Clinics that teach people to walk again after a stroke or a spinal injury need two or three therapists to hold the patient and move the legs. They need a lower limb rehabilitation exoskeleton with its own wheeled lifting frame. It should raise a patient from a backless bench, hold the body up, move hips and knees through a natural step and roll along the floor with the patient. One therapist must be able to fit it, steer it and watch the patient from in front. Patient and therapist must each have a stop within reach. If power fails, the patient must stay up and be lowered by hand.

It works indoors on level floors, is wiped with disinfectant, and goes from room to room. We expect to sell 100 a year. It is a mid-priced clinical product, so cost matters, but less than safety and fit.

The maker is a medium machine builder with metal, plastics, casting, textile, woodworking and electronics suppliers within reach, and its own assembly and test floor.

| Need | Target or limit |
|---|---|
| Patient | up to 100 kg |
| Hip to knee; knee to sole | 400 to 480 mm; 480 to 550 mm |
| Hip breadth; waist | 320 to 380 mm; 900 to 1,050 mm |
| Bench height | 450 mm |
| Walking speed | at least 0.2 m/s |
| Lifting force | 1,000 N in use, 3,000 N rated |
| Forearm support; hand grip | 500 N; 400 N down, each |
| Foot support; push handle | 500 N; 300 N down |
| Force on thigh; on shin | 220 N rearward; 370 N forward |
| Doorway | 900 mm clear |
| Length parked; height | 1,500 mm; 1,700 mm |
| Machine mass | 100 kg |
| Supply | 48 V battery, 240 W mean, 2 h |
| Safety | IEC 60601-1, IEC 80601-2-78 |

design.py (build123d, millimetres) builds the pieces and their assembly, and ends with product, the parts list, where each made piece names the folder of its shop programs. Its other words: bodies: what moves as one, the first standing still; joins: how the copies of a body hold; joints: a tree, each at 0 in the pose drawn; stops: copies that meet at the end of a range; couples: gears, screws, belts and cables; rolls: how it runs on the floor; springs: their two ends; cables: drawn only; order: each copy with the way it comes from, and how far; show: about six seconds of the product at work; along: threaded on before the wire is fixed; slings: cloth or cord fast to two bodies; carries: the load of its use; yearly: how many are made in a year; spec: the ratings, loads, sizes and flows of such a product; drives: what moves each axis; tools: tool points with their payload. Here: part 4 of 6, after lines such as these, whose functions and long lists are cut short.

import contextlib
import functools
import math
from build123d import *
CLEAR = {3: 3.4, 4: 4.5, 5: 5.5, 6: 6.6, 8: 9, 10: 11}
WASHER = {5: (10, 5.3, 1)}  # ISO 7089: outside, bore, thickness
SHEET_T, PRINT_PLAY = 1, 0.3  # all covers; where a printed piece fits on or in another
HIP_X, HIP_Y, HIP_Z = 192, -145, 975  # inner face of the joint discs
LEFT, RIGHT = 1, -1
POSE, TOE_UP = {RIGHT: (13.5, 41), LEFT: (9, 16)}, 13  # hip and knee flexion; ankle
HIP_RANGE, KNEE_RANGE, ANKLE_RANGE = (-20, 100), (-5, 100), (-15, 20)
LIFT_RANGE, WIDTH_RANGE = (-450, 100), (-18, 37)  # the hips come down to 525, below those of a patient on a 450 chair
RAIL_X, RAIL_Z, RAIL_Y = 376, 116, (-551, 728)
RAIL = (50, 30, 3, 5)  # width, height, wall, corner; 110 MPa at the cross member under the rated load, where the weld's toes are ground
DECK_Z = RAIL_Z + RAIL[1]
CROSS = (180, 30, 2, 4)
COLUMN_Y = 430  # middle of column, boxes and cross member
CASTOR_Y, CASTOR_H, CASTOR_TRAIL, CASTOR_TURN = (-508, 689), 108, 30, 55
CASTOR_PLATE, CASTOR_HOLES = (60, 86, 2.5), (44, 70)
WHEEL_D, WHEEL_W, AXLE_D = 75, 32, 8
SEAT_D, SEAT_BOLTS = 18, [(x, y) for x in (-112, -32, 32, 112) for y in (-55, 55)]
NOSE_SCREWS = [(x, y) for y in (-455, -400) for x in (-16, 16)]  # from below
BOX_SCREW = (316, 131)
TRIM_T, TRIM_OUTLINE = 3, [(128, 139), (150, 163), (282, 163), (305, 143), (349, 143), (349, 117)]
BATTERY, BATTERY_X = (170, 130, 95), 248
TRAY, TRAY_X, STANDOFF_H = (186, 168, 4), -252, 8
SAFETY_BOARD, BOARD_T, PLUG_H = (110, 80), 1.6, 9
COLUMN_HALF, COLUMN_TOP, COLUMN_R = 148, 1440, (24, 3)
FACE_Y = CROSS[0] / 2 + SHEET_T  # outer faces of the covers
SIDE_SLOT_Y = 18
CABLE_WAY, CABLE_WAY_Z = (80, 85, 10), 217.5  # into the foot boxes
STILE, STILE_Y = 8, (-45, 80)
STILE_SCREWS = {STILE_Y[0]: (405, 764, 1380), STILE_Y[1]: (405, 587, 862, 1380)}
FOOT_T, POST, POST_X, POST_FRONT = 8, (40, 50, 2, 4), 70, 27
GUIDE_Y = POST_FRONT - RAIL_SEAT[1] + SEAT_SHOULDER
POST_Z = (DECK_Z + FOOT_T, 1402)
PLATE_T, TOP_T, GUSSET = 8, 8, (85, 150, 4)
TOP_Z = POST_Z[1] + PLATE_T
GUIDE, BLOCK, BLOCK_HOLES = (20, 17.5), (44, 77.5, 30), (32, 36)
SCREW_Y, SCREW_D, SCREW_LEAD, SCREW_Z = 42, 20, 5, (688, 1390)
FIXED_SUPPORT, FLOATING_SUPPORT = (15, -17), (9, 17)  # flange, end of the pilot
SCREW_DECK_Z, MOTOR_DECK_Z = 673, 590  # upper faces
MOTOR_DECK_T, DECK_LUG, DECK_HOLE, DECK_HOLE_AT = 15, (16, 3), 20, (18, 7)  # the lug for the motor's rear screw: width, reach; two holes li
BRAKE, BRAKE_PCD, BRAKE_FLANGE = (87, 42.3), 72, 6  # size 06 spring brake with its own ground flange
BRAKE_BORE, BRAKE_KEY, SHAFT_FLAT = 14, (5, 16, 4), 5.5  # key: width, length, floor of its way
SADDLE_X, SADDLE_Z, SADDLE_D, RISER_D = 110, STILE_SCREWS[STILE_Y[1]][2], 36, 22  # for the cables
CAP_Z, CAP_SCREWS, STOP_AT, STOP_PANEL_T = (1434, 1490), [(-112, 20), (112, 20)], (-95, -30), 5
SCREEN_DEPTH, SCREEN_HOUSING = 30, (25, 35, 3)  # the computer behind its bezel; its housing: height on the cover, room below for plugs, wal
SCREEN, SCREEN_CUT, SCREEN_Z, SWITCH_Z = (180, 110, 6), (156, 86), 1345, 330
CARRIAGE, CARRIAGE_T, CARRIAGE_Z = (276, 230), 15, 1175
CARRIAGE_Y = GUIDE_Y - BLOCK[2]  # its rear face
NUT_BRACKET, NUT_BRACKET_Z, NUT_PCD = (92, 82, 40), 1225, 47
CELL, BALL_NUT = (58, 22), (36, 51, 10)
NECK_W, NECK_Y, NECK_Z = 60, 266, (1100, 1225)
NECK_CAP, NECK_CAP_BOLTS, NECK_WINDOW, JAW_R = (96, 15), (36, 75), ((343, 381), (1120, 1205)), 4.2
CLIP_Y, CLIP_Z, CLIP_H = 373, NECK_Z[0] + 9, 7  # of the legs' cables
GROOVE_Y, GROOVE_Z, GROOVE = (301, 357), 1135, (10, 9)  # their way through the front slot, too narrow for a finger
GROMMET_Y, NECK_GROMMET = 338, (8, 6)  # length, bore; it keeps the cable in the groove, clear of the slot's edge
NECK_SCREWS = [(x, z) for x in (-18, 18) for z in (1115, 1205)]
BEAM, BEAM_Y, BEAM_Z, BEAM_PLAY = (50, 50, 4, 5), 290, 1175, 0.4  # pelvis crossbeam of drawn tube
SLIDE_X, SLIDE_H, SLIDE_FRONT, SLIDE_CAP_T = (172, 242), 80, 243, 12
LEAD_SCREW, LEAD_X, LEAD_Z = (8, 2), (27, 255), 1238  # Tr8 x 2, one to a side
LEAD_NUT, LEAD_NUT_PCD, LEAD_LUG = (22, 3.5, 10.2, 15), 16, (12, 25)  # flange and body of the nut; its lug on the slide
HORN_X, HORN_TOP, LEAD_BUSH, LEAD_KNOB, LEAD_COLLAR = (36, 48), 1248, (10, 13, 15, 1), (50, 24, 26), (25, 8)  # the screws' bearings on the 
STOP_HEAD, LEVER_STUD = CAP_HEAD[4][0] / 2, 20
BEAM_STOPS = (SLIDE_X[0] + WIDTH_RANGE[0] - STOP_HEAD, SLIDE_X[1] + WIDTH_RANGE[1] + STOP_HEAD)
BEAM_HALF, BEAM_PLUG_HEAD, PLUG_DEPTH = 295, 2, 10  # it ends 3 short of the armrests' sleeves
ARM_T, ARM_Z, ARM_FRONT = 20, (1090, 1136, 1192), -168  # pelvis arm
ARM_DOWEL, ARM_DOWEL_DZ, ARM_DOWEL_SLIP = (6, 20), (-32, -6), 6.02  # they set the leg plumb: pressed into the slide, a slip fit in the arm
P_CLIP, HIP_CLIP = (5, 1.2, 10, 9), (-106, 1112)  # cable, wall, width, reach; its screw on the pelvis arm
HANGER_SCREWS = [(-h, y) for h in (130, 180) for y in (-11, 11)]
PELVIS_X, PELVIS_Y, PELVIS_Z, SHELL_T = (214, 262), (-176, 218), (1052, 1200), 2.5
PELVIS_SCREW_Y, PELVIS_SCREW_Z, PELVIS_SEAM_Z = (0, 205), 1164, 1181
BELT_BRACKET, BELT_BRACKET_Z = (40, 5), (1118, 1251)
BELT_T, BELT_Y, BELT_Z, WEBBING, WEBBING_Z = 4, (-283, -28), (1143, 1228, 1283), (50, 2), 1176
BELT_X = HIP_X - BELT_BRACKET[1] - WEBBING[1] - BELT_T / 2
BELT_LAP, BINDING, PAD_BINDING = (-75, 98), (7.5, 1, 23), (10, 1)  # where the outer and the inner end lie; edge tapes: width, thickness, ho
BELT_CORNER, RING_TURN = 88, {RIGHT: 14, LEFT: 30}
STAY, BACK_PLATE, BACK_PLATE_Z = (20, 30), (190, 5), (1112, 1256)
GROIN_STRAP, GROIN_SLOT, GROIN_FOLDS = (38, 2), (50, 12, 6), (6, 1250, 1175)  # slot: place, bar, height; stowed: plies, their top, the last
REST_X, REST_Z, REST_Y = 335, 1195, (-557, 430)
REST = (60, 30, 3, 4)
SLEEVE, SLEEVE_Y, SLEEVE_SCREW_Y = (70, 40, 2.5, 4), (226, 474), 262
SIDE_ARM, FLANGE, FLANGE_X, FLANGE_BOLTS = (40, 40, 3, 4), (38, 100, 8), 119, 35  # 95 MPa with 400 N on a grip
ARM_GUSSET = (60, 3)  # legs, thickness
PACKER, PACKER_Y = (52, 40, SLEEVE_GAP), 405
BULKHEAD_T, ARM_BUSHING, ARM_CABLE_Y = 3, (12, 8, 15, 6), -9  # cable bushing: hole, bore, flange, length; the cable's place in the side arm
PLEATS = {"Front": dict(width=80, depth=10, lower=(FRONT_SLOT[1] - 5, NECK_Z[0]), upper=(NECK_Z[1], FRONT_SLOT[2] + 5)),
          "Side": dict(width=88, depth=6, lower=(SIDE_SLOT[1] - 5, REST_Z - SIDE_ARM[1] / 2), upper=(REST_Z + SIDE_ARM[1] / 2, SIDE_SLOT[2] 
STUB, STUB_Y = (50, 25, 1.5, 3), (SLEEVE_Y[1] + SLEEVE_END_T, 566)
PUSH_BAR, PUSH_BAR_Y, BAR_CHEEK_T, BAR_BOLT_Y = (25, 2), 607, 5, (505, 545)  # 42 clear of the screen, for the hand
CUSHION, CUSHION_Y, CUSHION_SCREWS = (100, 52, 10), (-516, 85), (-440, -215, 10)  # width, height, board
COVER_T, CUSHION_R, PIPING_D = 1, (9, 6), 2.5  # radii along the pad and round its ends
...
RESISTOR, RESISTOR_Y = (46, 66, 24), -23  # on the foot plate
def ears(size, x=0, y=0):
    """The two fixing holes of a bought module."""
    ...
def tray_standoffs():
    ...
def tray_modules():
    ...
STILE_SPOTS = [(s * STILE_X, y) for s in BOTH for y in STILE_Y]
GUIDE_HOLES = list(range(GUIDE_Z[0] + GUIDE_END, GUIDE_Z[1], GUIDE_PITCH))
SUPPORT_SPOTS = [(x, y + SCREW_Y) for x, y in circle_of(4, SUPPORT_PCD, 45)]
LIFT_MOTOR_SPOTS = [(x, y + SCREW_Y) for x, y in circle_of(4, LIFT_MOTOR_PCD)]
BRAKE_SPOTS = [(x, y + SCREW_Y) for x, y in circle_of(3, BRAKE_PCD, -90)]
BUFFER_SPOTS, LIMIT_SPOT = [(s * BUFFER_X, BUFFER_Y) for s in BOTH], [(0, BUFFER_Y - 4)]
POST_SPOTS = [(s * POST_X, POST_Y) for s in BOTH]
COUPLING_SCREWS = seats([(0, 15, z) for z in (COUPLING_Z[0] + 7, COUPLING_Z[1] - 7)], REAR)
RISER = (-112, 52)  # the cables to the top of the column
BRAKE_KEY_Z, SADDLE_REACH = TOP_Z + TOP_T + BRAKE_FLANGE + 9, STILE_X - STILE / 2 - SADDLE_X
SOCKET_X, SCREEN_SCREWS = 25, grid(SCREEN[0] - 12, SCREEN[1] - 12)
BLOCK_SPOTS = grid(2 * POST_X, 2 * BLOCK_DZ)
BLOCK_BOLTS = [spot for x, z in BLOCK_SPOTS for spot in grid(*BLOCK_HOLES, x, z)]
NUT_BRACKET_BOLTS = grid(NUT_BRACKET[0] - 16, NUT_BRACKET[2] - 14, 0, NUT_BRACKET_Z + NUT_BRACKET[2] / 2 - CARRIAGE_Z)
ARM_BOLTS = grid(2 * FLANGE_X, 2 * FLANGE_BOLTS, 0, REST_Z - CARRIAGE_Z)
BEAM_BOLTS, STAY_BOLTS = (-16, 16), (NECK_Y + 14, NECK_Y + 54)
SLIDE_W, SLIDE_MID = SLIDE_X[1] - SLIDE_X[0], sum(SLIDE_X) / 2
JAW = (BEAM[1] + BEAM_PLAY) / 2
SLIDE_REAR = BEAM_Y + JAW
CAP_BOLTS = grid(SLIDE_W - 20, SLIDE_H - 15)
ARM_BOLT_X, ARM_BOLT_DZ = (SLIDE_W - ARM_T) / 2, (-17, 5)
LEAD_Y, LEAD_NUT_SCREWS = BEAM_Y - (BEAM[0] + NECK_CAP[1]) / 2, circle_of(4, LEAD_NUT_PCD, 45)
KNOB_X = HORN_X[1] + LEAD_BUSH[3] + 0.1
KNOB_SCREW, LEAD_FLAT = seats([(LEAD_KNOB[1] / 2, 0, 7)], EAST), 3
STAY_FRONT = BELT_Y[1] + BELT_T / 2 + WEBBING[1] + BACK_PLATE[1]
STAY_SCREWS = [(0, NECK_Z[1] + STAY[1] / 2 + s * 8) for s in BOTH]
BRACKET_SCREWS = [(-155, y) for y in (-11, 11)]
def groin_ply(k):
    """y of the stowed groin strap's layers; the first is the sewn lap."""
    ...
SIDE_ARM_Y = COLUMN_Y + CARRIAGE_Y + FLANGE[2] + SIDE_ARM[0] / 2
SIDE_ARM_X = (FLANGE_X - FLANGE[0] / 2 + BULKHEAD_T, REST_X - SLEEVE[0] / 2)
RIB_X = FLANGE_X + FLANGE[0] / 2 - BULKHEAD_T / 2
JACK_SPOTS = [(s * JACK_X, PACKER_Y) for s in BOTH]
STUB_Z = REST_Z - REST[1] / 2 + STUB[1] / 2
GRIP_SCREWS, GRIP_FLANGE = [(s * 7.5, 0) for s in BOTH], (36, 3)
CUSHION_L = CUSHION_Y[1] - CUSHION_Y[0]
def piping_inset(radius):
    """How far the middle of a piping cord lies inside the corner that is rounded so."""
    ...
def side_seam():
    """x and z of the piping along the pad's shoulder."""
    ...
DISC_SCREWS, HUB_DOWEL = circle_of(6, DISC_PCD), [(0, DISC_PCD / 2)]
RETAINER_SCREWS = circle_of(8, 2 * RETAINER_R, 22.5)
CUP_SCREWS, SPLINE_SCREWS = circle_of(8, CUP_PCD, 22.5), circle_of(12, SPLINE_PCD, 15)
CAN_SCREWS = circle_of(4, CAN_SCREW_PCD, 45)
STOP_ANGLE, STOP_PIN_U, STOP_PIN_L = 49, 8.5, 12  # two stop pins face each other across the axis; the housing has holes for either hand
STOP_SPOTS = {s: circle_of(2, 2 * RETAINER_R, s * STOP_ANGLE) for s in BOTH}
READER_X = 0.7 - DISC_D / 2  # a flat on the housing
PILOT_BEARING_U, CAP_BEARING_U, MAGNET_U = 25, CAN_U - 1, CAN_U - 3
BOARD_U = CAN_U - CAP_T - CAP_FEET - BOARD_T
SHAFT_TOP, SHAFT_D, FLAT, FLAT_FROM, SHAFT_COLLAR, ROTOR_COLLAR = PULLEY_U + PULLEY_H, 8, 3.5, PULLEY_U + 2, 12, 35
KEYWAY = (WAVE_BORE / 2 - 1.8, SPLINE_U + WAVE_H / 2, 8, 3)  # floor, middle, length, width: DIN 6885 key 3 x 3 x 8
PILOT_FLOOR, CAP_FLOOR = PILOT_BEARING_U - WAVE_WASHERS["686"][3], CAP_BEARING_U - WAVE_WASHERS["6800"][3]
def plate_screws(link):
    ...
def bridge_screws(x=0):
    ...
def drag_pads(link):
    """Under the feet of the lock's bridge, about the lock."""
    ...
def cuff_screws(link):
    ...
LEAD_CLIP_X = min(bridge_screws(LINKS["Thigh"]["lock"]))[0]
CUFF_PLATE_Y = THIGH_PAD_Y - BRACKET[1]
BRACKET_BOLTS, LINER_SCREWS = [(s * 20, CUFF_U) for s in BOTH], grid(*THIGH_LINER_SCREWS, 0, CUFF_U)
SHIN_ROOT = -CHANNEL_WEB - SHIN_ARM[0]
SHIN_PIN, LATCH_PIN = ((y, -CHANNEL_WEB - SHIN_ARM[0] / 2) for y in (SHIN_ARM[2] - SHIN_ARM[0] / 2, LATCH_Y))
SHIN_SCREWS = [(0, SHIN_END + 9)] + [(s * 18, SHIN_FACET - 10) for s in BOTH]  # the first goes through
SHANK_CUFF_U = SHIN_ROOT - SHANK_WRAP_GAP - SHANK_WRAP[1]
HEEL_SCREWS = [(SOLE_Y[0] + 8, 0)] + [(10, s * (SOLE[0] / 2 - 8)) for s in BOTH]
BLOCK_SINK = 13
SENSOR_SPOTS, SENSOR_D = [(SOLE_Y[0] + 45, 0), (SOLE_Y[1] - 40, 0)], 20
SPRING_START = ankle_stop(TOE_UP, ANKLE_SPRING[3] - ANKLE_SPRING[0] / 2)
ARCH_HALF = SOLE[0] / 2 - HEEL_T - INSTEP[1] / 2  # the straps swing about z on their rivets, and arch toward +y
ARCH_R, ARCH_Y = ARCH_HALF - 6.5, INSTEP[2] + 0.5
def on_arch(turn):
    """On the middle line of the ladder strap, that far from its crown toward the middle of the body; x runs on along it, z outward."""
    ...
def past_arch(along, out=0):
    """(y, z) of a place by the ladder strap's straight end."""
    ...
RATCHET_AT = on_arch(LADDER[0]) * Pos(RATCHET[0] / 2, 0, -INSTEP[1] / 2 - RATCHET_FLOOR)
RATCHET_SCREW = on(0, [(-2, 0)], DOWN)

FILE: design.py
def make_ladder_strap():
    (w, t, _), (turn, straight, pitch) = INSTEP, LADDER
    crown, corner = ARCH_Y + ARCH_R, past_arch(-ARCH_R * math.tan(math.radians(turn / 2)))
    teeth = [on_arch(a) for a in range(-74, turn, pitch)] + [on_arch(turn) * Pos(x, 0, 0) for x in range(2, straight - 4, pitch)]
    with BuildPart() as strap:
        bent([(-8, ARCH_HALF), (crown, ARCH_HALF, ARCH_R - t / 2), (*corner, ARCH_R - t / 2), past_arch(straight)], t, -w / 2, w / 2, ALONG_X)
        with Locations(*sunk(teeth, -t / 2)):
            Box(pitch / 2, w, 2, mode=CUT)
        holes(on(SOLE[0] / 2, [(0, 0)]), 4.2, HEEL_T + t)
    return strap.part


def make_buckle_strap():
    """The short strap, which carries the ratchet under the ladder strap."""
    w, t, _ = INSTEP
    (y0, z0), (y1, z1) = (past_arch(along, -t - RATCHET_FLOOR) for along in (4, RATCHET[0]))
    with BuildPart() as strap:
        bent([(-8, -ARCH_HALF), (y0 + (y1 - y0) * (-ARCH_HALF - z0) / (z1 - z0), -ARCH_HALF, 12), (y0, z0)], t, -w / 2, w / 2, ALONG_X)
        holes(on(-SOLE[0] / 2, [(0, 0)], DOWN), 4.2, HEEL_T + t)
        holes([RATCHET_AT * place for place in sunk(RATCHET_SCREW, -t)], CLEAR[4], t)
    return strap.part


def make_ratchet_buckle():
    """The ladder strap runs through it, between floor and pawl."""
    (long, wide), (w, t, _) = RATCHET, INSTEP
    roof = RATCHET_FLOOR + t
    with BuildPart() as buckle:
        slab(outline([(-long / 2, 0), (long / 2, 0), (long / 2 + 2, roof + 4, 2), (4, roof + 7, 3), (-8, roof + 3, 2), (-long / 2, roof + 2, 1)]), -wide / 2, wide / 2, FROM_FRONT)
        block((-long, long), (-w / 2 - 0.1, w / 2 + 0.1), (RATCHET_FLOOR, roof), CUT)
        slab(centred(12, w - 4, 2, 4), RATCHET_FLOOR, roof + 8, mode=CUT)
        slab(centred(LADDER[2] / 2 - 0.2, w - 4, 0, -1.5 * LADDER[2]), roof - 0.6, roof)  # the pawl's tip
        holes(RATCHET_SCREW, 4, RATCHET_FLOOR)
    return buckle.part


# ================================================================ where each copy sits, what it moves with, and the order of assembly
# Cap screws are of class 12.9; every screw in metal, set screws too, takes medium thread locker.
AT, BODIES, JOINS, JOINTS, STOPS, COUPLES, SPRINGS, SLINGS, DRIVES, TOOLS, ORDER = {}, {"frame": []}, [], [], [], [], [], [], [], [], []
BENCH, FRAMES, HERE, SIDES = [ORDER], {}, Location(), {RIGHT: "right", LEFT: "left"}
COLUMN, OVER = Pos(0, COLUMN_Y, 0), Rot(180, 0, 0)


def point(frame, at=(0, 0, 0)):
    return [round(v, 3) for v in (frame * Pos(at)).position]


def heading(frame, way):
    return [round(v, 6) for v in (frame * Pos(way)).position - frame.position]


def facing(at, x, z):
    return Plane(at, x_dir=x, z_dir=z).location


def lay(name, body, place):
    """Lists one more copy of a piece, and gives that copy's name."""
    AT.setdefault(name, []).append(place)
    BODIES.setdefault(body, []).append(f"{name}-{len(AT[name])}")
    return BODIES[body][-1]


def step(copies, way, travel, then=None):
    """One step of the order; then is a second move, on the way out."""
    how = {"in_place": way} if isinstance(way, str) else {"path": [[travel * v for v in way], list(then)]} if then else {"from": list(way), "travel": travel}
    BENCH[-1].append({"put": list(copies), **how})


def put(name, body, place, way=UP, travel=60, **joins):
    """Puts a piece on, from a side given in its own axes; joins name the copies that it is welded, glued or pressed to."""
    copy = lay(name, body, place)
    step([copy], way if isinstance(way, str) else heading(place, way), travel)
    JOINS.extend([copy, other, how] for how, others in joins.items() for other in ([others] if isinstance(others, str) else others))
    return copy


def screws(size, body, frame, places, travel=None, then=None):
    """Screws that all come from one side."""
    copies = [lay(size, body, frame * place) for place in places]
    step(copies, heading(frame * places[0], UP), travel or float(size.split("x")[-1]) + 5, then)
    return copies


@contextlib.contextmanager
def aside(name, way, travel):
    """What is put on in here is built on the bench, and then goes on as one."""
    BENCH.append([])
    yield
    steps = BENCH.pop()
    BENCH[-1].append({"group": name, "steps": steps})
    step(["@" + name], way, travel)


def unit(parts, place, way=UP, travel=30):
    """The fixed and the moving parts of a bought unit, as (name, body)."""
    copies = [lay(name, body, place) for name, body in parts]
    step(copies, heading(place, way), travel)
    return copies


def joint(name, kind, on_body, frame, axis, **more):
    JOINTS.append({"name": name, "type": kind, "on": on_body, "moves": name, "at": point(frame), "axis": heading(frame, axis), **more})


def about(span, value):
    return [end - value for end in span]


def panel_unit(name, nut, body, place, wall):
    put(name, body, place)
    put(nut, body, place * Pos(0, 0, -wall) * OVER)


def build_base():
    member = put("Cross member", "frame", Pos(0, COLUMN_Y, RAIL_Z + CROSS[1] / 2))
    for x, y in SEAT_BOLTS:
        put("Seat bush", "frame", COLUMN * Pos(x, y, RAIL_Z), weld=member)
    for side, hand in SIDES.items():
        line = Pos(side * RAIL_X, 0, 0)
        rail = put("Base rail", "frame", line * Pos(0, 0, RAIL_Z + RAIL[1] / 2), (side, 0, 0), weld=member)
        front, rear = (line * Pos(0, y, CASTOR_H) for y in CASTOR_Y)
        for place in (front, rear):
            put("Castor pad", "frame", place, DOWN, weld=rail)
        axle, swivel = Pos(0, 0, WHEEL_D / 2 - CASTOR_H) * Rot(0, 90, 0), rear * Rot(0, 0, side * CASTOR_TURN)
        wheels = {f"{hand} front wheel": front * axle, f"{hand} rear wheel": swivel * Pos(0, CASTOR_TRAIL, 0) * axle}
        step([lay("Fixed castor", "frame", front), lay("Front wheel", f"{hand} front wheel", wheels[f"{hand} front wheel"])], DOWN, 30)
        step([lay("Swivel castor", "frame", rear), lay("Castor fork", f"{hand} castor", swivel), lay("Rear wheel", f"{hand} rear wheel", wheels[f"{hand} rear wheel"])], DOWN, 30)
        joint(f"{hand} castor", "hinge", "frame", rear, UP)
        for (name, place), on_body in zip(wheels.items(), ("frame", f"{hand} castor")):
            joint(name, "hinge", on_body, place, UP)
        screws("ISO4017 M6x10", "frame", front, on(-CASTOR_PLATE[2], CASTOR_SPOTS, DOWN))
        for x, y in CASTOR_SPOTS:
            screws("ISO4017 M6x10", "frame", rear, on(-CASTOR_PLATE[2], [(x, y)], DOWN), 10.2, (2 * x, 2 * y, 0))
        put(f"Rail cover {hand}", "frame", line * Pos(0, 0, DECK_Z), glue=rail)
        put("Nose cover", "frame", line, FRONT, 220)
        screws("TAPPING 4.2x38", "frame", line, on(RAIL_Z, NOSE_SCREWS, DOWN))
        put("Tail cap", "frame", line, REAR, glue=rail)
    for place in CROSS_NUTS:
        put("Rivet nut M4", "frame", COLUMN * Pos(0, 0, RAIL_Z + CROSS[1] / 2) * place * OVER, DOWN, 20, crimp=member)


def build_spine():
    with aside("spine", UP, 60):
        foot = put("Foot plate", "frame", COLUMN * Pos(0, 0, DECK_Z))
        posts = [put("Post", "frame", COLUMN * Pos(x, y, 0), weld=foot) for x, y in POST_SPOTS]
        for (x, y), post in zip(POST_SPOTS, posts):
            put("Gusset", "frame", COLUMN * facing((x, POST_FRONT, POST_Z[0]), FRONT, WEST), EAST, 100, weld=[foot, post])
            put("Rail seat", "frame", COLUMN * Pos(x, GUIDE_Y, 0), FRONT, weld=post)
            put("Post cap", "frame", COLUMN * Pos(x, y, POST_Z[1]), weld=post)
        for name, z in (("Motor deck", MOTOR_DECK_Z), ("Screw deck", SCREW_DECK_Z)):
            put(name, "frame", COLUMN * Pos(0, 0, z), FRONT, 100, weld=posts)
        for x, y in STILE_SPOTS:
            put("Cover stile", "frame", COLUMN * Pos(x, y, 0))
        screws("ISO10642 M3x16", "frame", COLUMN, on(DECK_Z, STILE_SPOTS, DOWN))
    screws("ISO4762 M10x30", "frame", COLUMN, on(POST_Z[0], SEAT_BOLTS))
    resistor = COLUMN * Pos(0, RESISTOR_Y, POST_Z[0]) * Rot(0, 0, 90)
    put("Braking resistor", "frame", resistor)
    screws("ISO4762 M3x10", "frame", resistor, on(3, ears(RESISTOR)), 30, (0, -100, 0))
    for x, _ in POST_SPOTS:
        rail = COLUMN * Pos(x, GUIDE_Y, 0)
        put("Guide rail", "frame", rail, FRONT)
        screws("ISO4762 M5x16", "frame", rail, seats([(0, 8.5 - GUIDE[1], z) for z in GUIDE_HOLES], FRONT))
    for side in BOTH:
        saddle = COLUMN * facing((side * SADDLE_X, STILE_Y[0], SADDLE_Z), (side, 0, 0), FRONT)
        put("Cable saddle", "frame", saddle, WEST, 20)
        screws("ISO4762 M3x12", "frame", saddle, seats([(SADDLE_REACH - 6, 0, 0)], WEST), 25)

def build_lift():
    axis, top = COLUMN * Pos(0, SCREW_Y, 0), TOP_Z + TOP_T
    put("Limit switch", "frame", COLUMN * Pos(*LIMIT_SPOT[0], MOTOR_DECK_Z))
    low = [put("Buffer", "frame", COLUMN * Pos(x, y, MOTOR_DECK_Z)) for x, y in BUFFER_SPOTS]
    motor, shaft = unit((("Lift motor", "frame"), ("Lift motor shaft", "screw")), axis * Pos(0, 0, MOTOR_DECK_Z - MOTOR_DECK_T), DOWN, 60)
    screws("ISO4762 M5x25", "frame", COLUMN, on(MOTOR_DECK_Z, LIFT_MOTOR_SPOTS), 50, (0, 100, 0))
    put("Coupling", "screw", axis, travel=100)
    with aside("ball screw", UP, 80):
        flange = axis * Pos(0, 0, NUT_BRACKET_Z - CELL[1])
        screw, nut = lay("Ball screw", "screw", axis), lay("Ball nut", "lift", flange)
        step([screw, nut], UP, 30)
        unit((("Fixed support", "frame"), ("Fixed support bearing", "screw")), axis * Pos(0, 0, SCREW_DECK_Z), DOWN, 90)
        put("Bearing nut", "screw", axis * Pos(0, 0, SCREW_DECK_Z + FIXED_SUPPORT[1]) * OVER)
        put("Load cell", "lift", flange, travel=300)
        screws("ISO4762 M6x20", "lift", flange, on(-BALL_NUT[2], circle_of(4, NUT_PCD, 45), DOWN), 75, (0, 100, 0))
    screws("ISO4762 M5x16", "frame", COLUMN, on(SCREW_DECK_Z + 6, SUPPORT_SPOTS), 40, (0, 100, 0))
    screws("ISO4026 M4x8", "screw", axis, sunk(COUPLING_SCREWS, 7 - SHAFT_FLAT))
    face = facing((0, COLUMN_Y + CARRIAGE_Y, CARRIAGE_Z), EAST, FRONT)
    with aside("carriage", UP, 450):
        plate = put("Carriage plate", "lift", face)
        for x, z in BLOCK_SPOTS:
            put("Guide block", "lift", COLUMN * Pos(x, GUIDE_Y, CARRIAGE_Z + z), REAR)
        screws("ISO4762 M5x20", "lift", face, on(CARRIAGE_T, BLOCK_BOLTS))
        neck = put("Neck", "lift", HERE, FRONT)
        for side in BOTH:
            put("Cable clip", "lift", facing((side * NECK_W / 2, CLIP_Y, CLIP_Z), REAR, (side, 0, 0)), travel=15, glue=neck)
            put("Neck grommet", "lift", facing((side * (NECK_W / 2 - GROOVE[1]), GROMMET_Y, GROOVE_Z), REAR, (side, 0, 0)), travel=15, glue=neck)
        screws("ISO4762 M8x30", "lift", face, on(0, [(x, z - CARRIAGE_Z) for x, z in NECK_SCREWS], DOWN))
        put("Nut bracket", "lift", axis * Pos(0, 0, NUT_BRACKET_Z), REAR)
        screws("ISO4762 M6x25", "lift", face, on(CARRIAGE_T, NUT_BRACKET_BOLTS))
    screws("ISO4762 M6x50", "lift", axis, on(NUT_BRACKET_Z + NUT_BRACKET[2], circle_of(4, NUT_PCD)))
    with aside("top plate", UP, 90):
        put("Cable bushing", "frame", COLUMN * Pos(*RISER, top), press=put("Top plate", "frame", COLUMN * Pos(0, 0, TOP_Z)))
        _, floating = unit((("Floating support", "frame"), ("Floating support bearing", "screw")), axis * Pos(0, 0, TOP_Z) * OVER)
        screws("ISO4762 M5x12", "frame", COLUMN, on(TOP_Z - 6, SUPPORT_SPOTS, DOWN))
        put("Limit switch", "frame", COLUMN * Pos(*LIMIT_SPOT[0], TOP_Z) * OVER)
        high = [put("Buffer", "frame", COLUMN * Pos(x, y, TOP_Z) * OVER) for x, y in BUFFER_SPOTS]
    screws("ISO4762 M8x16", "frame", COLUMN, on(top, POST_SPOTS))
    screws("ISO4762 M3x16", "frame", COLUMN, on(top, STILE_SPOTS))
    put("Brake key", "screw", axis * Pos(BRAKE_KEY[2], 0, BRAKE_KEY_Z), EAST, 10)
    unit((("Lift brake", "frame"), ("Lift brake rotor", "screw")), axis * Pos(0, 0, top), travel=60)
    screws("ISO4762 M4x50", "frame", COLUMN, on(top + BRAKE[1], BRAKE_SPOTS))
    JOINS.append([floating, screw, "press"])
    joint("lift", "slide", "frame", face, (0, 1, 0), range=list(LIFT_RANGE))
    joint("screw", "hinge", "frame", axis * Pos(0, 0, SCREW_DECK_Z), UP)
    COUPLES.append({"follows": "screw", "drive": "lift", "ratio": -360 / SCREW_LEAD, "between": [screw, nut], "unit": True})
    STOPS.extend({"joint": "lift", "at": at, "between": [plate, buffers[0]]} for at, buffers in zip(LIFT_RANGE, (low, high)))
    DRIVES.append({"joint": "lift", "by": [motor, shaft], "rated": 3000, "peak": 6000, "speed": 25, "brake": True})
    return face, neck


def build_electrics():
    pack, tray = COLUMN * Pos(BATTERY_X, 0, DECK_Z), COLUMN * Pos(TRAY_X, 0, DECK_Z + TRAY[2])
    put("Battery", "frame", pack, travel=110)
    put("Battery strap", "frame", pack, travel=110)
    screws("ISO4762 M4x12", "frame", pack, on(SHEET_T, STRAP_SCREWS))
    with aside("tray", UP, 60):
        put("Tray", "frame", tray * Pos(0, 0, -TRAY[2]))
        for x, y in tray_standoffs():
            put("Standoff", "frame", tray * Pos(x, y, 0))
        put("Safety board", "frame", tray * Pos(*SAFETY_AT, STANDOFF_H))
        put("Driver board", "frame", tray * Pos(*LIFT_DRIVER_AT, STANDOFF_H))
        screws("ISO4762 M3x6", "frame", tray, on(STANDOFF_H + BOARD_T, tray_standoffs()))
        for at in CONTACTOR_AT:
            put("Contactor", "frame", tray * Pos(*at, 0))
        put("Converter", "frame", tray * Pos(*CONVERTER_AT, 0))
        put("Fuse holder", "frame", tray * Pos(*FUSE_HOLDER_AT, 0))
        put("Precharge resistor", "frame", tray * Pos(*PRECHARGE_AT, 0))
        screws("ISO4762 M3x6", "frame", tray, on(3, tray_modules()))
    screws("ISO4762 M4x16", "frame", tray, on(0, TRAY_SCREWS))


def build_side_arms(face):
    arms = {}
    for side, hand in SIDES.items():
        def across(x):
            return facing((side * x, SIDE_ARM_Y, REST_Z), REAR, (-side, 0, 0))

        with aside(f"{hand} side arm", (side, 0, 0), 100):
            flange = put("Arm flange", "lift", face * Pos(side * FLANGE_X, REST_Z - CARRIAGE_Z, -FLANGE[2]))
            arms[side] = put("Side arm", "lift", Pos(0, SIDE_ARM_Y, REST_Z) * Rot(0, 90 - side * 90, 0), REAR, weld=flange)
            bulkhead = put("Side arm bulkhead", "lift", across(SIDE_ARM_X[0] - BULKHEAD_T / 2), weld=[arms[side], flange])
            put("Side arm rib", "lift", across(RIB_X), EAST, weld=[arms[side], flange])
            sleeve = put(f"Arm sleeve {hand}", "lift", Pos(side * REST_X, 0, REST_Z), (side, 0, 0), weld=arms[side])
            for s in BOTH:
                corner = Pos(side * SIDE_ARM_X[1], SIDE_ARM_Y - SIDE_ARM[0] / 2, REST_Z + s * (SIDE_ARM[1] - ARM_GUSSET[1]) / 2)
                put("Side arm gusset", "lift", corner * Rot(0, 0, 225 - side * 45), (0, 0, s), 20, weld=[arms[side], sleeve])
            for place in on(-SLEEVE[1] / 2, JACK_SPOTS, DOWN):
                put("Weld nut M5", "lift", Pos(side * REST_X, 0, REST_Z) * place, travel=10, weld=sleeve)
            end = put("Sleeve end", "lift", facing((side * REST_X, SLEEVE_Y[1], REST_Z), EAST, REAR), weld=sleeve)
            stub = put("Handle stub", "lift", Pos(side * REST_X, 0, STUB_Z) * Rot(0, 90 - side * 90, 0), REAR, weld=end)
            for y in BAR_BOLT_Y:
                put("Rivet nut M5", "lift", facing((side * (REST_X - STUB[0] / 2), y, STUB_Z), REAR, (side, 0, 0)), DOWN, 20, crimp=stub)
            put("Handle plug", "lift", facing((side * REST_X, STUB_Y[1], STUB_Z), EAST, REAR), press=stub)
            put("Arm cable bushing", "lift", across(SIDE_ARM_X[0] - BULKHEAD_T) * Pos(ARM_CABLE_Y, 0, 0), travel=15, press=bulkhead)
            way = facing((side * (SIDE_ARM_X[1] + SLEEVE[2]), SIDE_ARM_Y + ARM_CABLE_Y, REST_Z), REAR, (side, 0, 0))
            bushing = lay("Arm cable bushing", "lift", way)
            step([bushing], (side, 0, 0), 15, (0, -240, 0))
            JOINS.append([bushing, sleeve, "press"])
    screws("ISO4762 M8x20", "lift", face, on(-FLANGE[2], ARM_BOLTS, DOWN))
    return arms


def build_covers(neck, arms):
    inner, front = SHEET_T - FACE_Y, facing((0, COLUMN_Y - FACE_Y, 0), EAST, FRONT)
    slots_at = [("Front", neck, Pos(0, inner, 0))] + [("Side", arms[s], Pos(s * (COLUMN_HALF - SHEET_T), SIDE_SLOT_Y + 12, 0) * Rot(0, 0, s * 90)) for s in BOTH]
    pleats = [put(f"{slot} pleats {end}", "frame", COLUMN * place * Pos(0, 0, PLEATS[slot][end][0]), FRONT, glue=carrier) for slot, carrier, place in slots_at for end in ("lower", "upper")]
    SLINGS.extend([copy, "frame", "lift"] for copy in pleats)
    cover = put("Front cover", "frame", COLUMN, FRONT, 200, glue=pleats[:2])
    for side in BOTH:
        put("Edge grommet", "frame", COLUMN * facing((side * COLUMN_HALF, SIDE_SLOT_Y, CABLE_WAY_Z), (0, side, 0), (side, 0, 0)), (side, 0, 0), glue=cover)
    with aside("rear cover", REAR, 120):
        put("Rear cover", "frame", COLUMN, glue=pleats[2:])
        screen = COLUMN * facing((0, FACE_Y, SCREEN_Z), WEST, REAR)
        put("Screen housing", "frame", screen)
        put("Panel computer", "frame", screen * Pos(0, 0, SCREEN_HOUSING[0]))
        screws("ISO4762 M3x30", "frame", screen, on(-SHEET_T, SCREEN_SCREWS, DOWN))
        for name, nut, x in (("Main switch", "Panel nut 22", -SOCKET_X), ("Charging socket", "Panel nut 16", SOCKET_X)):
            panel_unit(name, nut, "frame", COLUMN * facing((x, FACE_Y, SWITCH_Z), WEST, REAR), SHEET_T)
        put("Socket cap", "frame", COLUMN * facing((SOCKET_X, FACE_Y, SWITCH_Z), WEST, REAR), press="Charging socket-1")
    put("Slot bezel", "frame", front, travel=100, glue=cover)
    with aside("top cap", UP, 80):
        put("Top cap", "frame", COLUMN)
        panel_unit("Emergency stop", "Panel nut 22", "frame", COLUMN * Pos(*STOP_AT, CAP_Z[1]), STOP_PANEL_T)
    screws("ISO4762 M4x12", "frame", COLUMN, on(TOP_Z + TOP_T + 6, CAP_SCREWS))
    put("Hole plug", "frame", COLUMN * Pos(0, SCREW_Y, CAP_Z[1]), press="Top cap-1")
    for side, hand in SIDES.items():
        with aside(f"{hand} foot box", UP, 170):
            place = COLUMN * Rot(0, 0, 90 - side * 90)
            put("Box end cap", "frame", place, EAST, glue=put("Box cover", "frame", place))
        screws("ISO7380 M3x8", "frame", COLUMN, seats([(side * COLUMN_HALF, y, z) for y, row in STILE_SCREWS.items() for z in row], (side, 0, 0)))
    put("Front trim", "frame", front)
    screws("ISO7380 M4x16", "frame", front, on(TRIM_T, [(s * BOX_SCREW[0], BOX_SCREW[1]) for s in BOTH]))
    screws("ISO7380 M4x12", "frame", COLUMN, seats([(s * BOX_SCREW[0], FACE_Y, BOX_SCREW[1]) for s in BOTH], REAR))


def build_width_screw(side, body, cap):
    """The knob winds the slide along the crossbeam; the lever then locks it."""
    name, axis = f"{SIDES[side]} width screw", facing((0, LEAD_Y, LEAD_Z), UP, (side, 0, 0))
    flange, knob = axis * Pos(0, 0, SLIDE_MID + LEAD_LUG[0] / 2), axis * Pos(0, 0, KNOB_X)
    put("Lead screw bush", "lift", axis * Pos(0, 0, HORN_X[1]), travel=20, press=cap)
    put("Width knob", name, knob, travel=30)
    screw, nut = lay("Lead screw", name, axis), lay("Lead nut", body, flange)
    step([screw, nut], (side, 0, 0), LEAD_X[1] - LEAD_X[0])
    screws("ISO4762 M3x12", body, flange, on(LEAD_NUT[1], LEAD_NUT_SCREWS))
    screws("ISO4026 M4x8", name, knob, sunk(KNOB_SCREW, LEAD_KNOB[1] / 2 - LEAD_FLAT - 8))
    put("Clamp collar", name, axis * Pos(0, 0, HORN_X[0] - 0.1) * OVER, travel=10, clamp=screw)
    joint(name, "hinge", "lift", axis * Pos(0, 0, HORN_X[1]), UP)
    COUPLES.append({"follows": name, "drive": body, "ratio": -360 / LEAD_SCREW[1], "between": [screw, nut], "unit": True})


def build_back_plate():
    put("Back stay", "lift", Pos(0, 0, NECK_Z[1]))
    screws("ISO4762 M6x40", "lift", HERE, on(NECK_Z[1] + STAY[1], [(0, y) for y in STAY_BOLTS]))
    back, (plies, _, foot) = facing((0, STAY_FRONT, 0), EAST, FRONT), GROIN_FOLDS
    plate = put("Back plate", "lift", back)
    screws("ISO10642 M6x20", "lift", back, on(BACK_PLATE[1], STAY_SCREWS))
    for side in BOTH:
        line = Pos(side * GROIN_SLOT[0], 0, 0)
        hook = put("Snap hook", "lift", line * facing((0, (groin_ply(plies) + groin_ply(plies + 1)) / 2, foot + GROIN_STRAP[1] / 2), EAST, FRONT), FRONT, 150)
        strap = put("Groin strap", "lift", line, "threaded", tie=[plate, hook])
        put("Groin pad", "lift", line, travel=150, glue=strap)


def build_pelvis():
    centre = Pos(0, BEAM_Y, BEAM_Z)
    with aside("crossbeam", FRONT, 70):
        beam = put("Crossbeam", "lift", centre)
        for side in BOTH:
            put("Crossbeam plug", "lift", facing((side * BEAM_HALF, BEAM_Y, BEAM_Z), REAR, (side, 0, 0)), press=beam)
    screws("ISO4762 M8x20", "lift", centre, seats([(x, BEAM[0] / 2 - BEAM[2], 0) for x in BEAM_BOLTS], FRONT), 70)
    jaws = facing((0, BEAM_Y - BEAM[0] / 2, BEAM_Z), EAST, FRONT)
    neck_cap = put("Neck cap", "lift", jaws)
    screws("ISO4762 M8x30", "lift", jaws, on(NECK_CAP[1], grid(*NECK_CAP_BOLTS)))  # 10 N m
    for side, hand in SIDES.items():
        body, out = f"{hand} width", (side, 0, 0)
        FRAMES[body] = hip = facing((side * HIP_X, HIP_Y, HIP_Z), DOWN, out)
        slide_at, cap = centre * Pos(side * SLIDE_MID, 0, 0), facing((side * SLIDE_MID, SLIDE_REAR, BEAM_Z), WEST, REAR)
        heads = screws("ISO4762 M4x8", "lift", centre, on(BEAM[1] / 2, [(side * x, 0) for x in BEAM_STOPS]))
        with aside(f"{hand} pelvis arm", FRONT, 70):
            slide = put("Width slide", body, slide_at)
            for z in ARM_DOWEL_DZ:
                put("ISO2338 6x20", body, slide_at * facing((side * ARM_BOLT_X, SLIDE_FRONT - BEAM_Y + ARM_DOWEL[1] / 2 - 0.5, z), EAST, FRONT), travel=15, press=slide)
            put("Pelvis arm", body, Pos(side * (SLIDE_X[1] - ARM_T / 2), 0, 0), FRONT)
            screws("ISO4762 M8x30", body, slide_at, seats([(side * ARM_BOLT_X, -JAW - 9, z) for z in ARM_BOLT_DZ], REAR))
            put("Hanger", body, hip, DOWN)
            screws("ISO4762 M8x40", body, hip, on(8.5, HANGER_SCREWS, DOWN))
            put("Belt bracket", body, facing((side * (HIP_X - BELT_BRACKET[1] / 2), HIP_Y, 0), FRONT, WEST), (0, 0, side))
            screws("ISO7380 M5x16", body, hip, on(-BELT_BRACKET[1], BRACKET_SCREWS, DOWN))
            clip = facing((side * SLIDE_X[1], *HIP_CLIP), (0, 0, -side), out)
            put("P clip", body, clip)
            screws("ISO7380 M4x10", body, clip, on(P_CLIP[1], [(0, 0)]))
            put(f"Pelvis cover {hand}", body, HERE, travel=170)
            screws("ISO4762 M4x16", body, HERE, seats([(side * (PELVIS_X[0] + 3), y, PELVIS_SCREW_Z) for y in PELVIS_SCREW_Y], (-side, 0, 0)))
        put("Slide cap", body, cap, travel=20)
        screws("ISO4762 M6x25", body, cap, on(SLIDE_CAP_T, CAP_BOLTS))
        lever = put("Clamp lever", body, facing((side * SLIDE_MID, BEAM_Y + BEAM[0] / 2 + LEVER_STUD, BEAM_Z), DOWN, REAR), travel=20)
        joint(body, "slide", "lift", centre * Pos(side * SLIDE_MID, 0, 0), out, range=list(WIDTH_RANGE), holds_by=[lever, beam])
        STOPS.extend({"joint": body, "at": at, "between": [slide, head]} for at, head in zip(WIDTH_RANGE, heads))
        build_width_screw(side, body, neck_cap)
    build_back_plate()


def build_armrests():
    inside = REST_X - STUB[0] / 2
    with aside("push handle", UP, 40):
        bar = put("Push bar", "lift", Pos(0, PUSH_BAR_Y, STUB_Z))
        for side in BOTH:
            put("Bar cheek", "lift", Pos(side * (inside - BAR_CHEEK_T / 2), 0, STUB_Z), (side, 0, 0), weld=bar)
    for side in BOTH:
        screws("ISO7380 M5x16", "lift", HERE, seats([(side * (inside - BAR_CHEEK_T), y, STUB_Z) for y in BAR_BOLT_Y], (-side, 0, 0)))
    for side, hand in SIDES.items():
        line, top = Pos(side * REST_X, 0, REST_Z), REST[1] / 2
        with aside(f"{hand} armrest", FRONT, 230):
            beam = put("Arm beam", "lift", line)
            put("Arm beam plug", "lift", line * facing((0, REST_Y[0], 0), EAST, FRONT), press=beam)
            put("Rivet nut M5", "lift", line * Pos(0, SLEEVE_SCREW_Y, -top), DOWN, crimp=beam)
            put("Sleeve collar", "lift", line * Pos(0, SLEEVE_Y[0], 0), REAR, 220)
            put("Beam packer", "lift", line * Pos(0, PACKER_Y, top), glue=beam)
            with aside(f"{hand} forearm pad", UP, 30):
                pad = line * Pos(0, sum(CUSHION_Y) / 2, top)
                board = put("Pad board", "lift", pad)
                put("Pad foam", "lift", pad, glue=board)
                cover, (x, z) = put("Pad cover", "lift", pad, glue=board), side_seam()
                for s in BOTH:
                    put("End piping", "lift", pad * Pos(0, s * (CUSHION_L / 2 - piping_inset(CUSHION_R[1])), 0), (0, s, 0), sew=cover)
                    put("Side piping", "lift", pad * facing((s * x, 0, z), UP, REAR), EAST, sew=cover)
            screws("TAPPING 4.2x13", "lift", line, on(top - REST[2], [(0, y) for y in CUSHION_SCREWS], DOWN), 45)
            foot = line * Pos(0, GRIP_Y, top)
            post, head = put("Grip post", "lift", foot), foot * Pos(0, 0, GRIP_FLANGE[1] + GRIP_H)
            screws("ISO4762 M4x12", "lift", foot, on(-REST[2], GRIP_SCREWS, DOWN), 45)
            put("Grip", "lift", foot * Pos(0, 0, GRIP_FLANGE[1]), travel=120, press=post)
            put("Head collar", "lift", head, travel=20)
            with aside(f"{hand} grip head", UP, 30):
                put("Grip head", "lift", head)
                panel_unit("Stop button", "Panel nut 16", "lift", head * Pos(0, 0, GRIP_HEAD[1]), 3)
            screws("ISO7380 M3x8", "lift", head, seats([(0, GRIP_HEAD[0] / 2 - 2.5, HEAD_SCREW_Z)], REAR))
        screws("ISO4026 M5x10", "lift", line, on(-top - 10, JACK_SPOTS, DOWN))
        screws("ISO7380 M5x12", "lift", line, on(-SLEEVE[1] / 2, [(0, SLEEVE_SCREW_Y)], DOWN))


def bearing(size, outer_body, inner_body, place, way):
    return unit(((f"Bearing {size} outer ring", outer_body), (f"Bearing {size} inner ring", inner_body)), place, way)


def build_motor(name, body, frame):
    rotor, rim = f"{name} rotor", STATOR_U + STATOR[2] / 2
    can = put("Motor can", body, frame)
    stator = put("Stator", body, frame * Pos(0, 0, STATOR_U), DOWN, glue=can)
    with aside(f"{name} rotor", heading(frame, DOWN), 70):
        shaft = put("Rotor shaft", rotor, frame)
        magnets = put("Rotor", rotor, frame * Pos(0, 0, rim), DOWN, glue=shaft)
        put("Encoder magnet", rotor, frame * Pos(0, 0, MAGNET_U), DOWN, glue=shaft)
        top = bearing("6800", body, rotor, frame * Pos(0, 0, TOP_BEARING_U), UP)
        low = bearing("6800", body, rotor, frame * Pos(0, 0, CAP_BEARING_U), DOWN)
    with aside(f"{name} motor cap", heading(frame, DOWN), 30):
        put("Motor cap", body, frame)
        put("Wave washer 19", body, frame * Pos(0, 0, CAP_FLOOR), travel=15)
    with aside(f"{name} driver", heading(frame, DOWN), 30):
        put("Driver board", body, frame * Pos(0, 0, BOARD_U))
        put("Board foot", body, frame * Pos(*DRIVER_FOOT[0], BOARD_U), DOWN)
        screws("ISO4762 M3x6", body, frame, on(BOARD_U + BOARD_T, DRIVER_FOOT))
    screws("ISO4762 M3x16", body, frame, on(BOARD_U, DRIVER_HOLES, DOWN))
    JOINS.extend([[top[0], can, "glue"], [top[1], shaft, "press"], [low[1], shaft, "press"]])
    return [stator, magnets]

def build_drive(name, above, link, side, upper, frame):
    """Housing and motor ride in the lower link, which is the body of that name; the hub is screwed to the disc above."""
    gear, out, motor = f"{name} input", heading(frame, UP), frame * Pos(MOTOR_X, 0, 0)
    housing = put("Joint housing", name, frame)
    with aside(f"{name} hub", heading(frame, DOWN), 30):
        hub = put("Output hub", above, upper)
        put("Encoder ring", above, upper * Pos(0, 0, READER_U - 3.5), glue=hub)
        put("Bearing shim", above, upper * Pos(0, 0, FACE_U + ROLLER[2]), DOWN, 20)
        race = unit((("Output bearing outer ring", name), ("Output bearing inner ring", above)), frame * Pos(0, 0, FACE_U), DOWN)
        put("ISO2338 4x12", above, upper * Pos(*HUB_DOWEL[0], FACE_U - 6), DOWN, press=hub)
        put("Wave washer 13", above, upper * Pos(0, 0, PILOT_FLOOR), travel=15)
    put("Bearing retainer", name, frame, DOWN)
    screws("ISO10642 M3x8", name, frame, on(FACE_U - RETAINER_T, RETAINER_SCREWS, DOWN))
    for x, y in STOP_SPOTS[-side]:
        put("Stop pin", name, frame * Pos(x, y, STOP_PIN_U), DOWN)
    put("Friction shim", above, upper * Pos(0, 0, CUP_U - SHIM_T))
    cup = put("Flexspline", above, upper * Pos(0, 0, CUP_U))
    put("Clamp ring", above, upper * Pos(0, 0, CUP_U + CUP_BOSS[1]))
    screws("ISO4762 M5x16", above, upper, on(CUP_U + CUP_BOSS[1] + CLAMP_T, CUP_SCREWS))
    put("Circular spline", name, frame * Pos(0, 0, SPLINE_U))
    with aside(f"{name} input", out, 60):
        shaft = put("Input shaft", gear, frame)
        put("Wave generator key", gear, frame * Pos(KEYWAY[0], 0, KEYWAY[1]), EAST)
        wave = put("Wave generator", gear, frame * Pos(0, 0, SPLINE_U), DOWN)
        put("DIN6799 7", gear, frame * Pos(0, 0, SPLINE_U - 0.9), WEST)
        pilot = bearing("686", above, gear, frame * Pos(0, 0, PILOT_BEARING_U), DOWN)
        top = bearing("6800", name, gear, frame * Pos(0, 0, TOP_BEARING_U), UP)
    put("ORING 70x1.5", name, frame * Pos(0, 0, RIM_U - 0.4))
    put("Drive plate", name, frame, travel=40, glue=top[0])
    screws("ISO4762 M3x20", name, frame, on(LID_U[1], SPLINE_SCREWS))  # these and the reader are set in sealant, as their holes reach the grease
    with aside(f"{name} motor", heading(frame, DOWN), 80):
        by = build_motor(name, name, motor)
    screws("ISO4762 M4x10", name, motor, on(LID_U[1], CAN_SCREWS))
    pulleys = []
    for piece, body, place in (("Gear pulley", gear, frame), ("Motor pulley", f"{name} rotor", motor)):
        pulleys.append(put(piece, body, place * Pos(0, 0, PULLEY_U)))
        screws("ISO4026 M3x6", body, place, seats([(FLAT + 6, 0, PULLEY_U + PULLEY_H / 2)], EAST))
    belt = put("Timing belt", name, frame * Pos(0, 0, PULLEY_U + PULLEY_H / 2), "wound")
    put("Belt guard", name, frame, travel=25)
    front, rear = (forward(frame, side, GUARD_SCREW[0]) * Pos(0, y, LID_U[1] + 2) for y in (GUARD_SCREW[1], -GUARD_SCREW[1]))
    put("P clip", name, rear * Rot(0, 0, 180), travel=20)
    screws("ISO7380 M4x8", name, HERE, [front, rear * Pos(0, 0, P_CLIP[1])])
    put("Encoder reader", name, frame, WEST)
    screws("ISO7380 M3x12", name, frame, seats([(READER_X - READER[0], 0, u) for u in READER_SCREWS], WEST))
    for z in TAIL_DOWELS:
        put("ISO2338 4x24", name, frame * Pos(*z, 1), DOWN, press=housing)
    JOINS.extend([[race[1], hub, "press"], [pilot[1], shaft, "press"], [top[1], shaft, "press"]])
    flexion = (0, 0, -side if link == "Thigh" else side)
    span, angle, speed = (HIP_RANGE, POSE[side][0], 120) if link == "Thigh" else (KNEE_RANGE, POSE[side][1], 150)
    joint(name, "hinge", above, frame * Pos(0, 0, FACE_U + ROLLER[2] / 2), flexion, range=about(span, angle))
    joint(gear, "hinge", name, frame * Pos(0, 0, TOP_BEARING_U), flexion)
    joint(f"{name} rotor", "hinge", name, motor * Pos(0, 0, TOP_BEARING_U), flexion)
    COUPLES.append({"follows": gear, "drive": name, "ratio": WAVE_RATIO, "between": [wave, cup], "unit": True})
    COUPLES.append({"follows": f"{name} rotor", "drive": gear, "between": pulleys[::-1], "belt": belt})
    DRIVES.append({"joint": name, "by": by, "rated": JOINT_TORQUE[0], "peak": JOINT_TORQUE[1], "speed": speed})


def forward(frame, side, x):
    """At that height of a link, with y forward on either leg."""
    return frame * Pos(x, 0, 0) * Rot(0, 0, 90 + side * 90)


def build_link(link, name, above, side, upper, frame):
    size, hand = LINKS[link], SIDES[side]
    slide_body, lock_body, lock = f"{hand} {link.lower()} length", f"{hand} {link.lower()} lock", forward(frame, side, size["lock"])
    FRAMES[name], FRAMES[slide_body] = frame, frame * Pos(size["length"], 0, 0)
    with aside(f"{hand} {link.lower()}", heading(frame, UP), 20):
        channel = put(f"{link} channel", name, frame)
        slide = put(f"{link} slide", slide_body, FRAMES[slide_body])
        put(f"{link} link plate", name, frame)
        screws("ISO7380 M4x10", name, frame, on(FACE_U, plate_screws(link)))
        seat = lock * facing((0, CHANNEL_W / 2 - LOCK_SEAT, LOCK_SPRING[3]), EAST, REAR)
        spring = put("Lock spring", name, seat, travel=15)
        bar = put("Lock bar", lock_body, lock, REAR, 70)
        pin = put("ISO2338 6x14", lock_body, lock * Pos(0, LOCK_TRAVEL, FACE_U + LOCK_T - 14), travel=20, press=bar)  # with the button held against its spring
        pads = [put("Drag pad", name, frame * Pos(size["lock"] + x, y, FACE_U - DRAG_PAD[1]), travel=10) for x, y in drag_pads(link)]
        put("Lock bridge", name, lock * Pos(0, 0, FACE_U), glue=pads)
        heads = [frame * place for place in on(FACE_U + BRIDGE[1], bridge_screws(size["lock"]))]
        if link == "Thigh":  # a clip under the upper rear screw takes the pull of the knee's loop
            k = bridge_screws(size["lock"]).index((LEAD_CLIP_X, side * WALL_Y))
            put("P clip", name, heads[k] * Rot(0, 0, -90), travel=20)
            heads[k] *= Pos(0, 0, P_CLIP[1])
        screws("ISO4762 M4x20", name, HERE, heads)
        with aside(f"{name} drive", heading(frame, UP), 30):
            build_drive(name, above, link, side, upper, frame)
        screws("ISO4762 M6x25", name, frame, on(6.5 - CHANNEL_WEB, TAIL_SCREWS, DOWN))
    screws("ISO4762 M5x20", above, upper, on(5, DISC_SCREWS, DOWN))
    span = about(size["range"], size["length"])
    joint(lock_body, "slide", name, lock * Pos(0, 0, FACE_U + LOCK_T / 2), FRONT, range=[0, LOCK_TRAVEL])
    joint(slide_body, "slide", name, lock * Pos(0, 0, DISC_T / 2), (-side, 0, 0), range=span, after={"lift": LIFT_RANGE[1], lock_body: LOCK_TRAVEL}, holds_by=[pin, slide])
    STOPS.extend({"joint": slide_body, "at": at, "between": [slide, pin]} for at in span)
    STOPS.extend([{"joint": lock_body, "at": 0, "between": [pin, slide]}, {"joint": lock_body, "at": LOCK_TRAVEL, "between": [bar, channel]}])
    SPRINGS.append({"copy": spring, "from": [name, point(seat)], "to": [lock_body, point(seat, (0, 0, LOCK_SPRING[2]))]})
    return slide


def build_foot(side, slide, shank):
    hand, above = SIDES[side], f"{SIDES[side]} shank length"
    body, foot = f"{hand} ankle", shank * Rot(0, 0, -side * TOE_UP)
    FRAMES[body], flip = foot, Rot(90 + side * 90, 0, 0)
    low, inner = ANKLE_X[1], ANKLE_U[0]
    put("Ankle bush", above, shank * Pos(0, 0, ANKLE_BOSS[1]), press=slide)
    put("Ankle bush", above, shank * OVER, press=slide)
    seat = foot * facing((ANKLE_SPRING[3], -side * SPRING_START, SPRING_U), EAST, (0, -side, 0))
    with aside(f"{hand} ankle block", heading(foot, UP), 30):
        ankle = put(f"Ankle block {hand}", body, foot)
        put("ISO2338 12x40", body, foot * Pos(0, 0, inner - CHEEK_T), DOWN, press=ankle)
        spring = put("Ankle spring", body, seat, (0, side, 0))
    put("Ankle cheek", body, foot * Pos(0, 0, inner - CHEEK_T / 2) * flip, (0, 0, side))
    screws("ISO7380 M4x12", body, foot, on(inner - CHEEK_T, [(x, -side * y) for x, y in CHEEK_SCREWS], DOWN))
    top = foot * Pos(low, 0, SOLE_U) * flip
    with aside(f"{hand} foot plate", heading(foot, EAST), 30):
        sole = put("Sole plate", body, forward(foot, side, low + SOLE[1] / 2) * Pos(0, 0, SOLE_U))
        put("Tread", body, forward(foot, side, low + SOLE[1] + TREAD_T / 2) * Pos(0, 0, SOLE_U), (-side, 0, 0), glue=sole)
        put("Heel cup", body, top, WEST)
        screws("ISO7380 M3x12", body, top, seats([(-HEEL_BOSS_H, y, u) for y, u in HEEL_SCREWS], WEST))
        put("Insole", body, forward(foot, side, low - INSOLE_T / 2) * Pos(0, 0, SOLE_U), (side, 0, 0), glue=sole)
        for y, u in SENSOR_SPOTS:
            put("Sole sensor", body, top * facing((0, y, u), REAR, WEST), glue=sole)
        arch = top * Pos(-INSTEP_AT[1], INSTEP_AT[0], 0) * Rot(0, 0, 90 - INSTEP_LEAN) * Rot(0, 90 + side * 90, 0)
        with aside(f"{hand} instep strap", heading(arch, (side, 0, 0)), 60):
            ladder = put("Ladder strap", body, arch)
            put("Ratchet buckle", body, arch * RATCHET_AT, EAST, LADDER[1] + 5, snap=ladder)
            put("Buckle strap", body, arch, (side, 0, 0))
            screws("ISO7380 M4x6", body, arch * RATCHET_AT, sunk(RATCHET_SCREW, -INSTEP[1]))
        for s in BOTH:
            put("RIVET 4x7", body, arch * Rot(90 - s * 90, 0, 0) * Pos(0, 0, SOLE[0] / 2))
    screws("ISO7380 M5x12", body, foot, seats([(low + SOLE[1], -side * y, u) for y, u in BLOCK_SCREWS[:-1]], EAST))
    screws("ISO4762 M5x40", body, foot, seats([(ANKLE_X[0] + BLOCK_SINK, -side * BLOCK_SCREWS[-1][0], BLOCK_SCREWS[-1][1])], WEST), 55, heading(foot, (0, 0, 100)))
    guide = shank * facing((GUIDE_X, side * ANKLE_BAR / 2, DISC_T / 2), (-side, 0, 0), (0, side, 0))
    put("Cable guide", above, guide)
    screws("ISO4762 M3x12", above, guide, on(CABLE_GUIDE[1] - 3, [(0, 0)]), 20, heading(foot, (0, 0, 100)))
    span = about(ANKLE_RANGE, TOE_UP)
    joint(body, "hinge", above, foot * Pos(0, 0, DISC_T / 2), (0, 0, -side), range=span)
    STOPS.extend({"joint": body, "at": at, "between": [ankle, slide]} for at in span)
    SPRINGS.append({"copy": spring, "from": [above, point(seat)], "to": [body, point(seat, (0, 0, ANKLE_SPRING[2]))]})
    TOOLS.append({"on": sole, "at": point(top), "payload_kg": 6.5})  # about the hip it weighs as much as the limp 16 kg leg of a 100 kg patient


def put_pad(name, body, place, tape, liner, face, way, travel):
    with aside(f"{body} pad", heading(place, way), travel):
        pad = put(name, body, place)
        put("Pad fastener", body, tape, FRONT if face == REAR else REAR, 10, glue=[liner, pad])
        put(f"{name} binding", body, place * Pos(0, CUFF_PAD_T if face == REAR else -PAD_BINDING[1], 0), face, 10, glue=pad)


def bind_wrap(name, body, place, size, band):
    for s in BOTH:
        put(name, body, place * Pos(s * (size[0] - PAD_BINDING[0]) / 2, 0, 0), (s, 0, 0), 15, sew=band)


def build_thigh_cuff(side, thigh):
    hand, rows, (_, half, front, corner), t = SIDES[side], LINKS["Thigh"]["cuff"], THIGH_WRAP, STRAP[1]
    body, middle, inside = f"{hand} hip", forward(thigh, side, THIGH_WRAP_X) * Pos(0, 0, CUFF_U), THIGH_PAD_Y + WRAP_T
    with aside(f"{hand} thigh cuff", heading(thigh, DOWN), 8):
        put("Thigh plate", body, forward(thigh, side, sum(rows) / 2))
        for x in rows:
            put("Thigh bracket", body, forward(thigh, side, x), FRONT)
            screws("ISO7380 M4x8", body, forward(thigh, side, x), seats([(x, CUFF_PLATE_Y - BRACKET[1], z) for x, z in BRACKET_BOLTS], FRONT))
    heads = on(-CHANNEL_WEB - BRACKET[1], cuff_screws("Thigh"), DOWN)
    step([lay("ISO7089 M5", body, thigh * place) for place in heads], heading(thigh, DOWN), 10)
    screws("ISO7380 M5x16", body, thigh, sunk(heads, -WASHER[5][2]))
    band = put("Thigh wrap", body, middle, REAR, 200)
    bind_wrap("Thigh wrap binding", body, middle, THIGH_WRAP, band)
    liner = put("Thigh liner", body, forward(thigh, side, rows[1]) * Pos(0, inside, 0), (side, 0, 0), 90)
    screws("ISO10642 M4x12", body, forward(thigh, side, rows[1]), seats([(x, inside + THIGH_LINER[2], u) for x, u in LINER_SCREWS], REAR))  # with the wrap open
    tape = forward(thigh, side, rows[1]) * Pos(0, inside + THIGH_LINER[2], CUFF_U)
    put_pad("Thigh pad", body, forward(thigh, side, THIGH_PAD_X) * Pos(0, inside + THIGH_LINER[2] + t, CUFF_U), tape, liner, REAR, (side, 0, 0), 170)
    buckle = put("Cuff buckle", body, middle * facing((0, front + WRAP_T / 2, 0), UP, REAR))
    outer = put("Thigh strap", body, middle, "threaded", sew=band)
    put("Thigh strap", body, middle * Rot(0, 180, 0), "threaded", sew=band, tie=buckle)
    bend = Pos(0, front - corner - WRAP_T / 2, half - corner - WRAP_T / 2) * Rot(TAIL_TURN[side], 0, 0)
    put("Strap tail", body, middle * bend * facing((0, corner + WRAP_T + 2 * t + PLY_GAP, 0), (-side, 0, 0), REAR) * Pos(TAIL_X[side], 0, 0), EAST, 150, sew=outer)  # the pull tab


def build_shin_cuff(side, shank):
    hand, arm, inside = SIDES[side], forward(shank, side, LINKS["Shank"]["cuff"][0]), SHIN_PLATE_Y[0] - WRAP_T
    knee, body, latch = f"{hand} knee", f"{hand} shin cuff", f"{hand} shin latch"
    fork = put("Shin arm", knee, arm, DOWN, 10)
    screws("ISO4762 M5x20", knee, shank, on(SHIN_ROOT + 5.5, cuff_screws("Shank"), DOWN), 32, heading(arm, (0, -120, 0)))
    with aside(body, heading(arm, DOWN), 20):
        plate = put("Shin plate", body, arm)
        middle = arm * Pos(0, 0, SHANK_CUFF_U)
        band = put("Shank wrap", body, middle, DOWN, 80)
        bind_wrap("Shank wrap binding", body, middle, SHANK_WRAP, band)
        liner = put("Shin liner", body, arm * Pos(0, inside, 0), WEST, 120)
        through, *blind = seats([(x, inside - SHIN_LINER[2], u) for x, u in SHIN_SCREWS], FRONT)  # with the wrap open
        screws("ISO10642 M5x20", body, arm, [through])
        screws("ISO10642 M5x16", body, arm, blind)
        put("Wrap fastener", body, arm * Pos(0, SHANK_WRAP[2] + WRAP_T / 2, SHANK_CUFF_U), WEST, 120, sew=band)
        back = inside - SHIN_LINER[2] - STRAP[1]
        tape = arm * Pos(0, back, SHANK_CUFF_U + PAD_FASTENER[2])
        put_pad("Shin pad", body, forward(shank, side, SHIN_PAD_X) * Pos(0, back - CUFF_PAD_T, SHANK_CUFF_U), tape, liner, FRONT, WEST, 220)
        buckle = put("Cuff buckle", body, middle * facing((0, SHANK_WRAP[2] - WRAP_T / 2, 0), UP, FRONT))
        put("Shank buckle strap", body, middle, "threaded", sew=[band, buckle])
        put("Shank strap", body, middle, "threaded", sew=band)
    hinge, knob = (arm * facing((side * SHIN / 2, *at), REAR, (side, 0, 0)) for at in (SHIN_PIN, LATCH_PIN))
    screws("ISO4762 M5x70", knee, hinge, [HERE])
    put("ISO7040 M5", knee, hinge * Pos(0, 0, -SHIN) * OVER)
    pin, out = put("Latch pin", latch, knob, travel=SHIN + 10), SHIN + 10
    joint(latch, "slide", knee, knob, UP, range=[0, out], comes_out=True)
    joint(body, "hinge", knee, arm * Pos(0, *SHIN_PIN), EAST, range=[0, SHIN_SWING], after={latch: out}, holds_by=[pin, plate])
    STOPS.extend([{"joint": latch, "at": 0, "between": [pin, fork]}] + [{"joint": body, "at": at, "between": [plate, fork]} for at in (0, SHIN_SWING)])


def build_leg(side):
    hand, (hip, knee) = SIDES[side], POSE[side]
    hanger = FRAMES[f"{hand} width"]
    thigh = hanger * Rot(0, 0, -side * hip)
    build_link("Thigh", f"{hand} hip", f"{hand} width", side, hanger, thigh)
    disc_at = FRAMES[f"{hand} thigh length"]
    shank = disc_at * Rot(0, 0, side * knee)
    slide = build_link("Shank", f"{hand} knee", f"{hand} thigh length", side, disc_at, shank)
    build_foot(side, slide, FRAMES[f"{hand} shank length"])
    for link, body in (("Thigh", f"{hand} hip"), ("Shank", f"{hand} knee")):
        put(f"{link} shell {hand}", body, FRAMES[body], travel=75)
        for s in BOTH:
            screws("ISO7380 M3x6", body, FRAMES[body], seats([(x, s * (y + 2), SHELL_SCREW_U) for x, y in LINKS[link]["tabs"]], (0, s, 0)))
    build_thigh_cuff(side, thigh)
    build_shin_cuff(side, shank)


def on_belt(side, turn, z):
    """On the outside of a front corner of the belt."""
    return Pos(side * (BELT_X - BELT_CORNER), BELT_Y[0] + BELT_CORNER, z) * Rot(0, 0, side * turn) * facing((0, -BELT_CORNER - BELT_T / 2, 0), DOWN, FRONT)
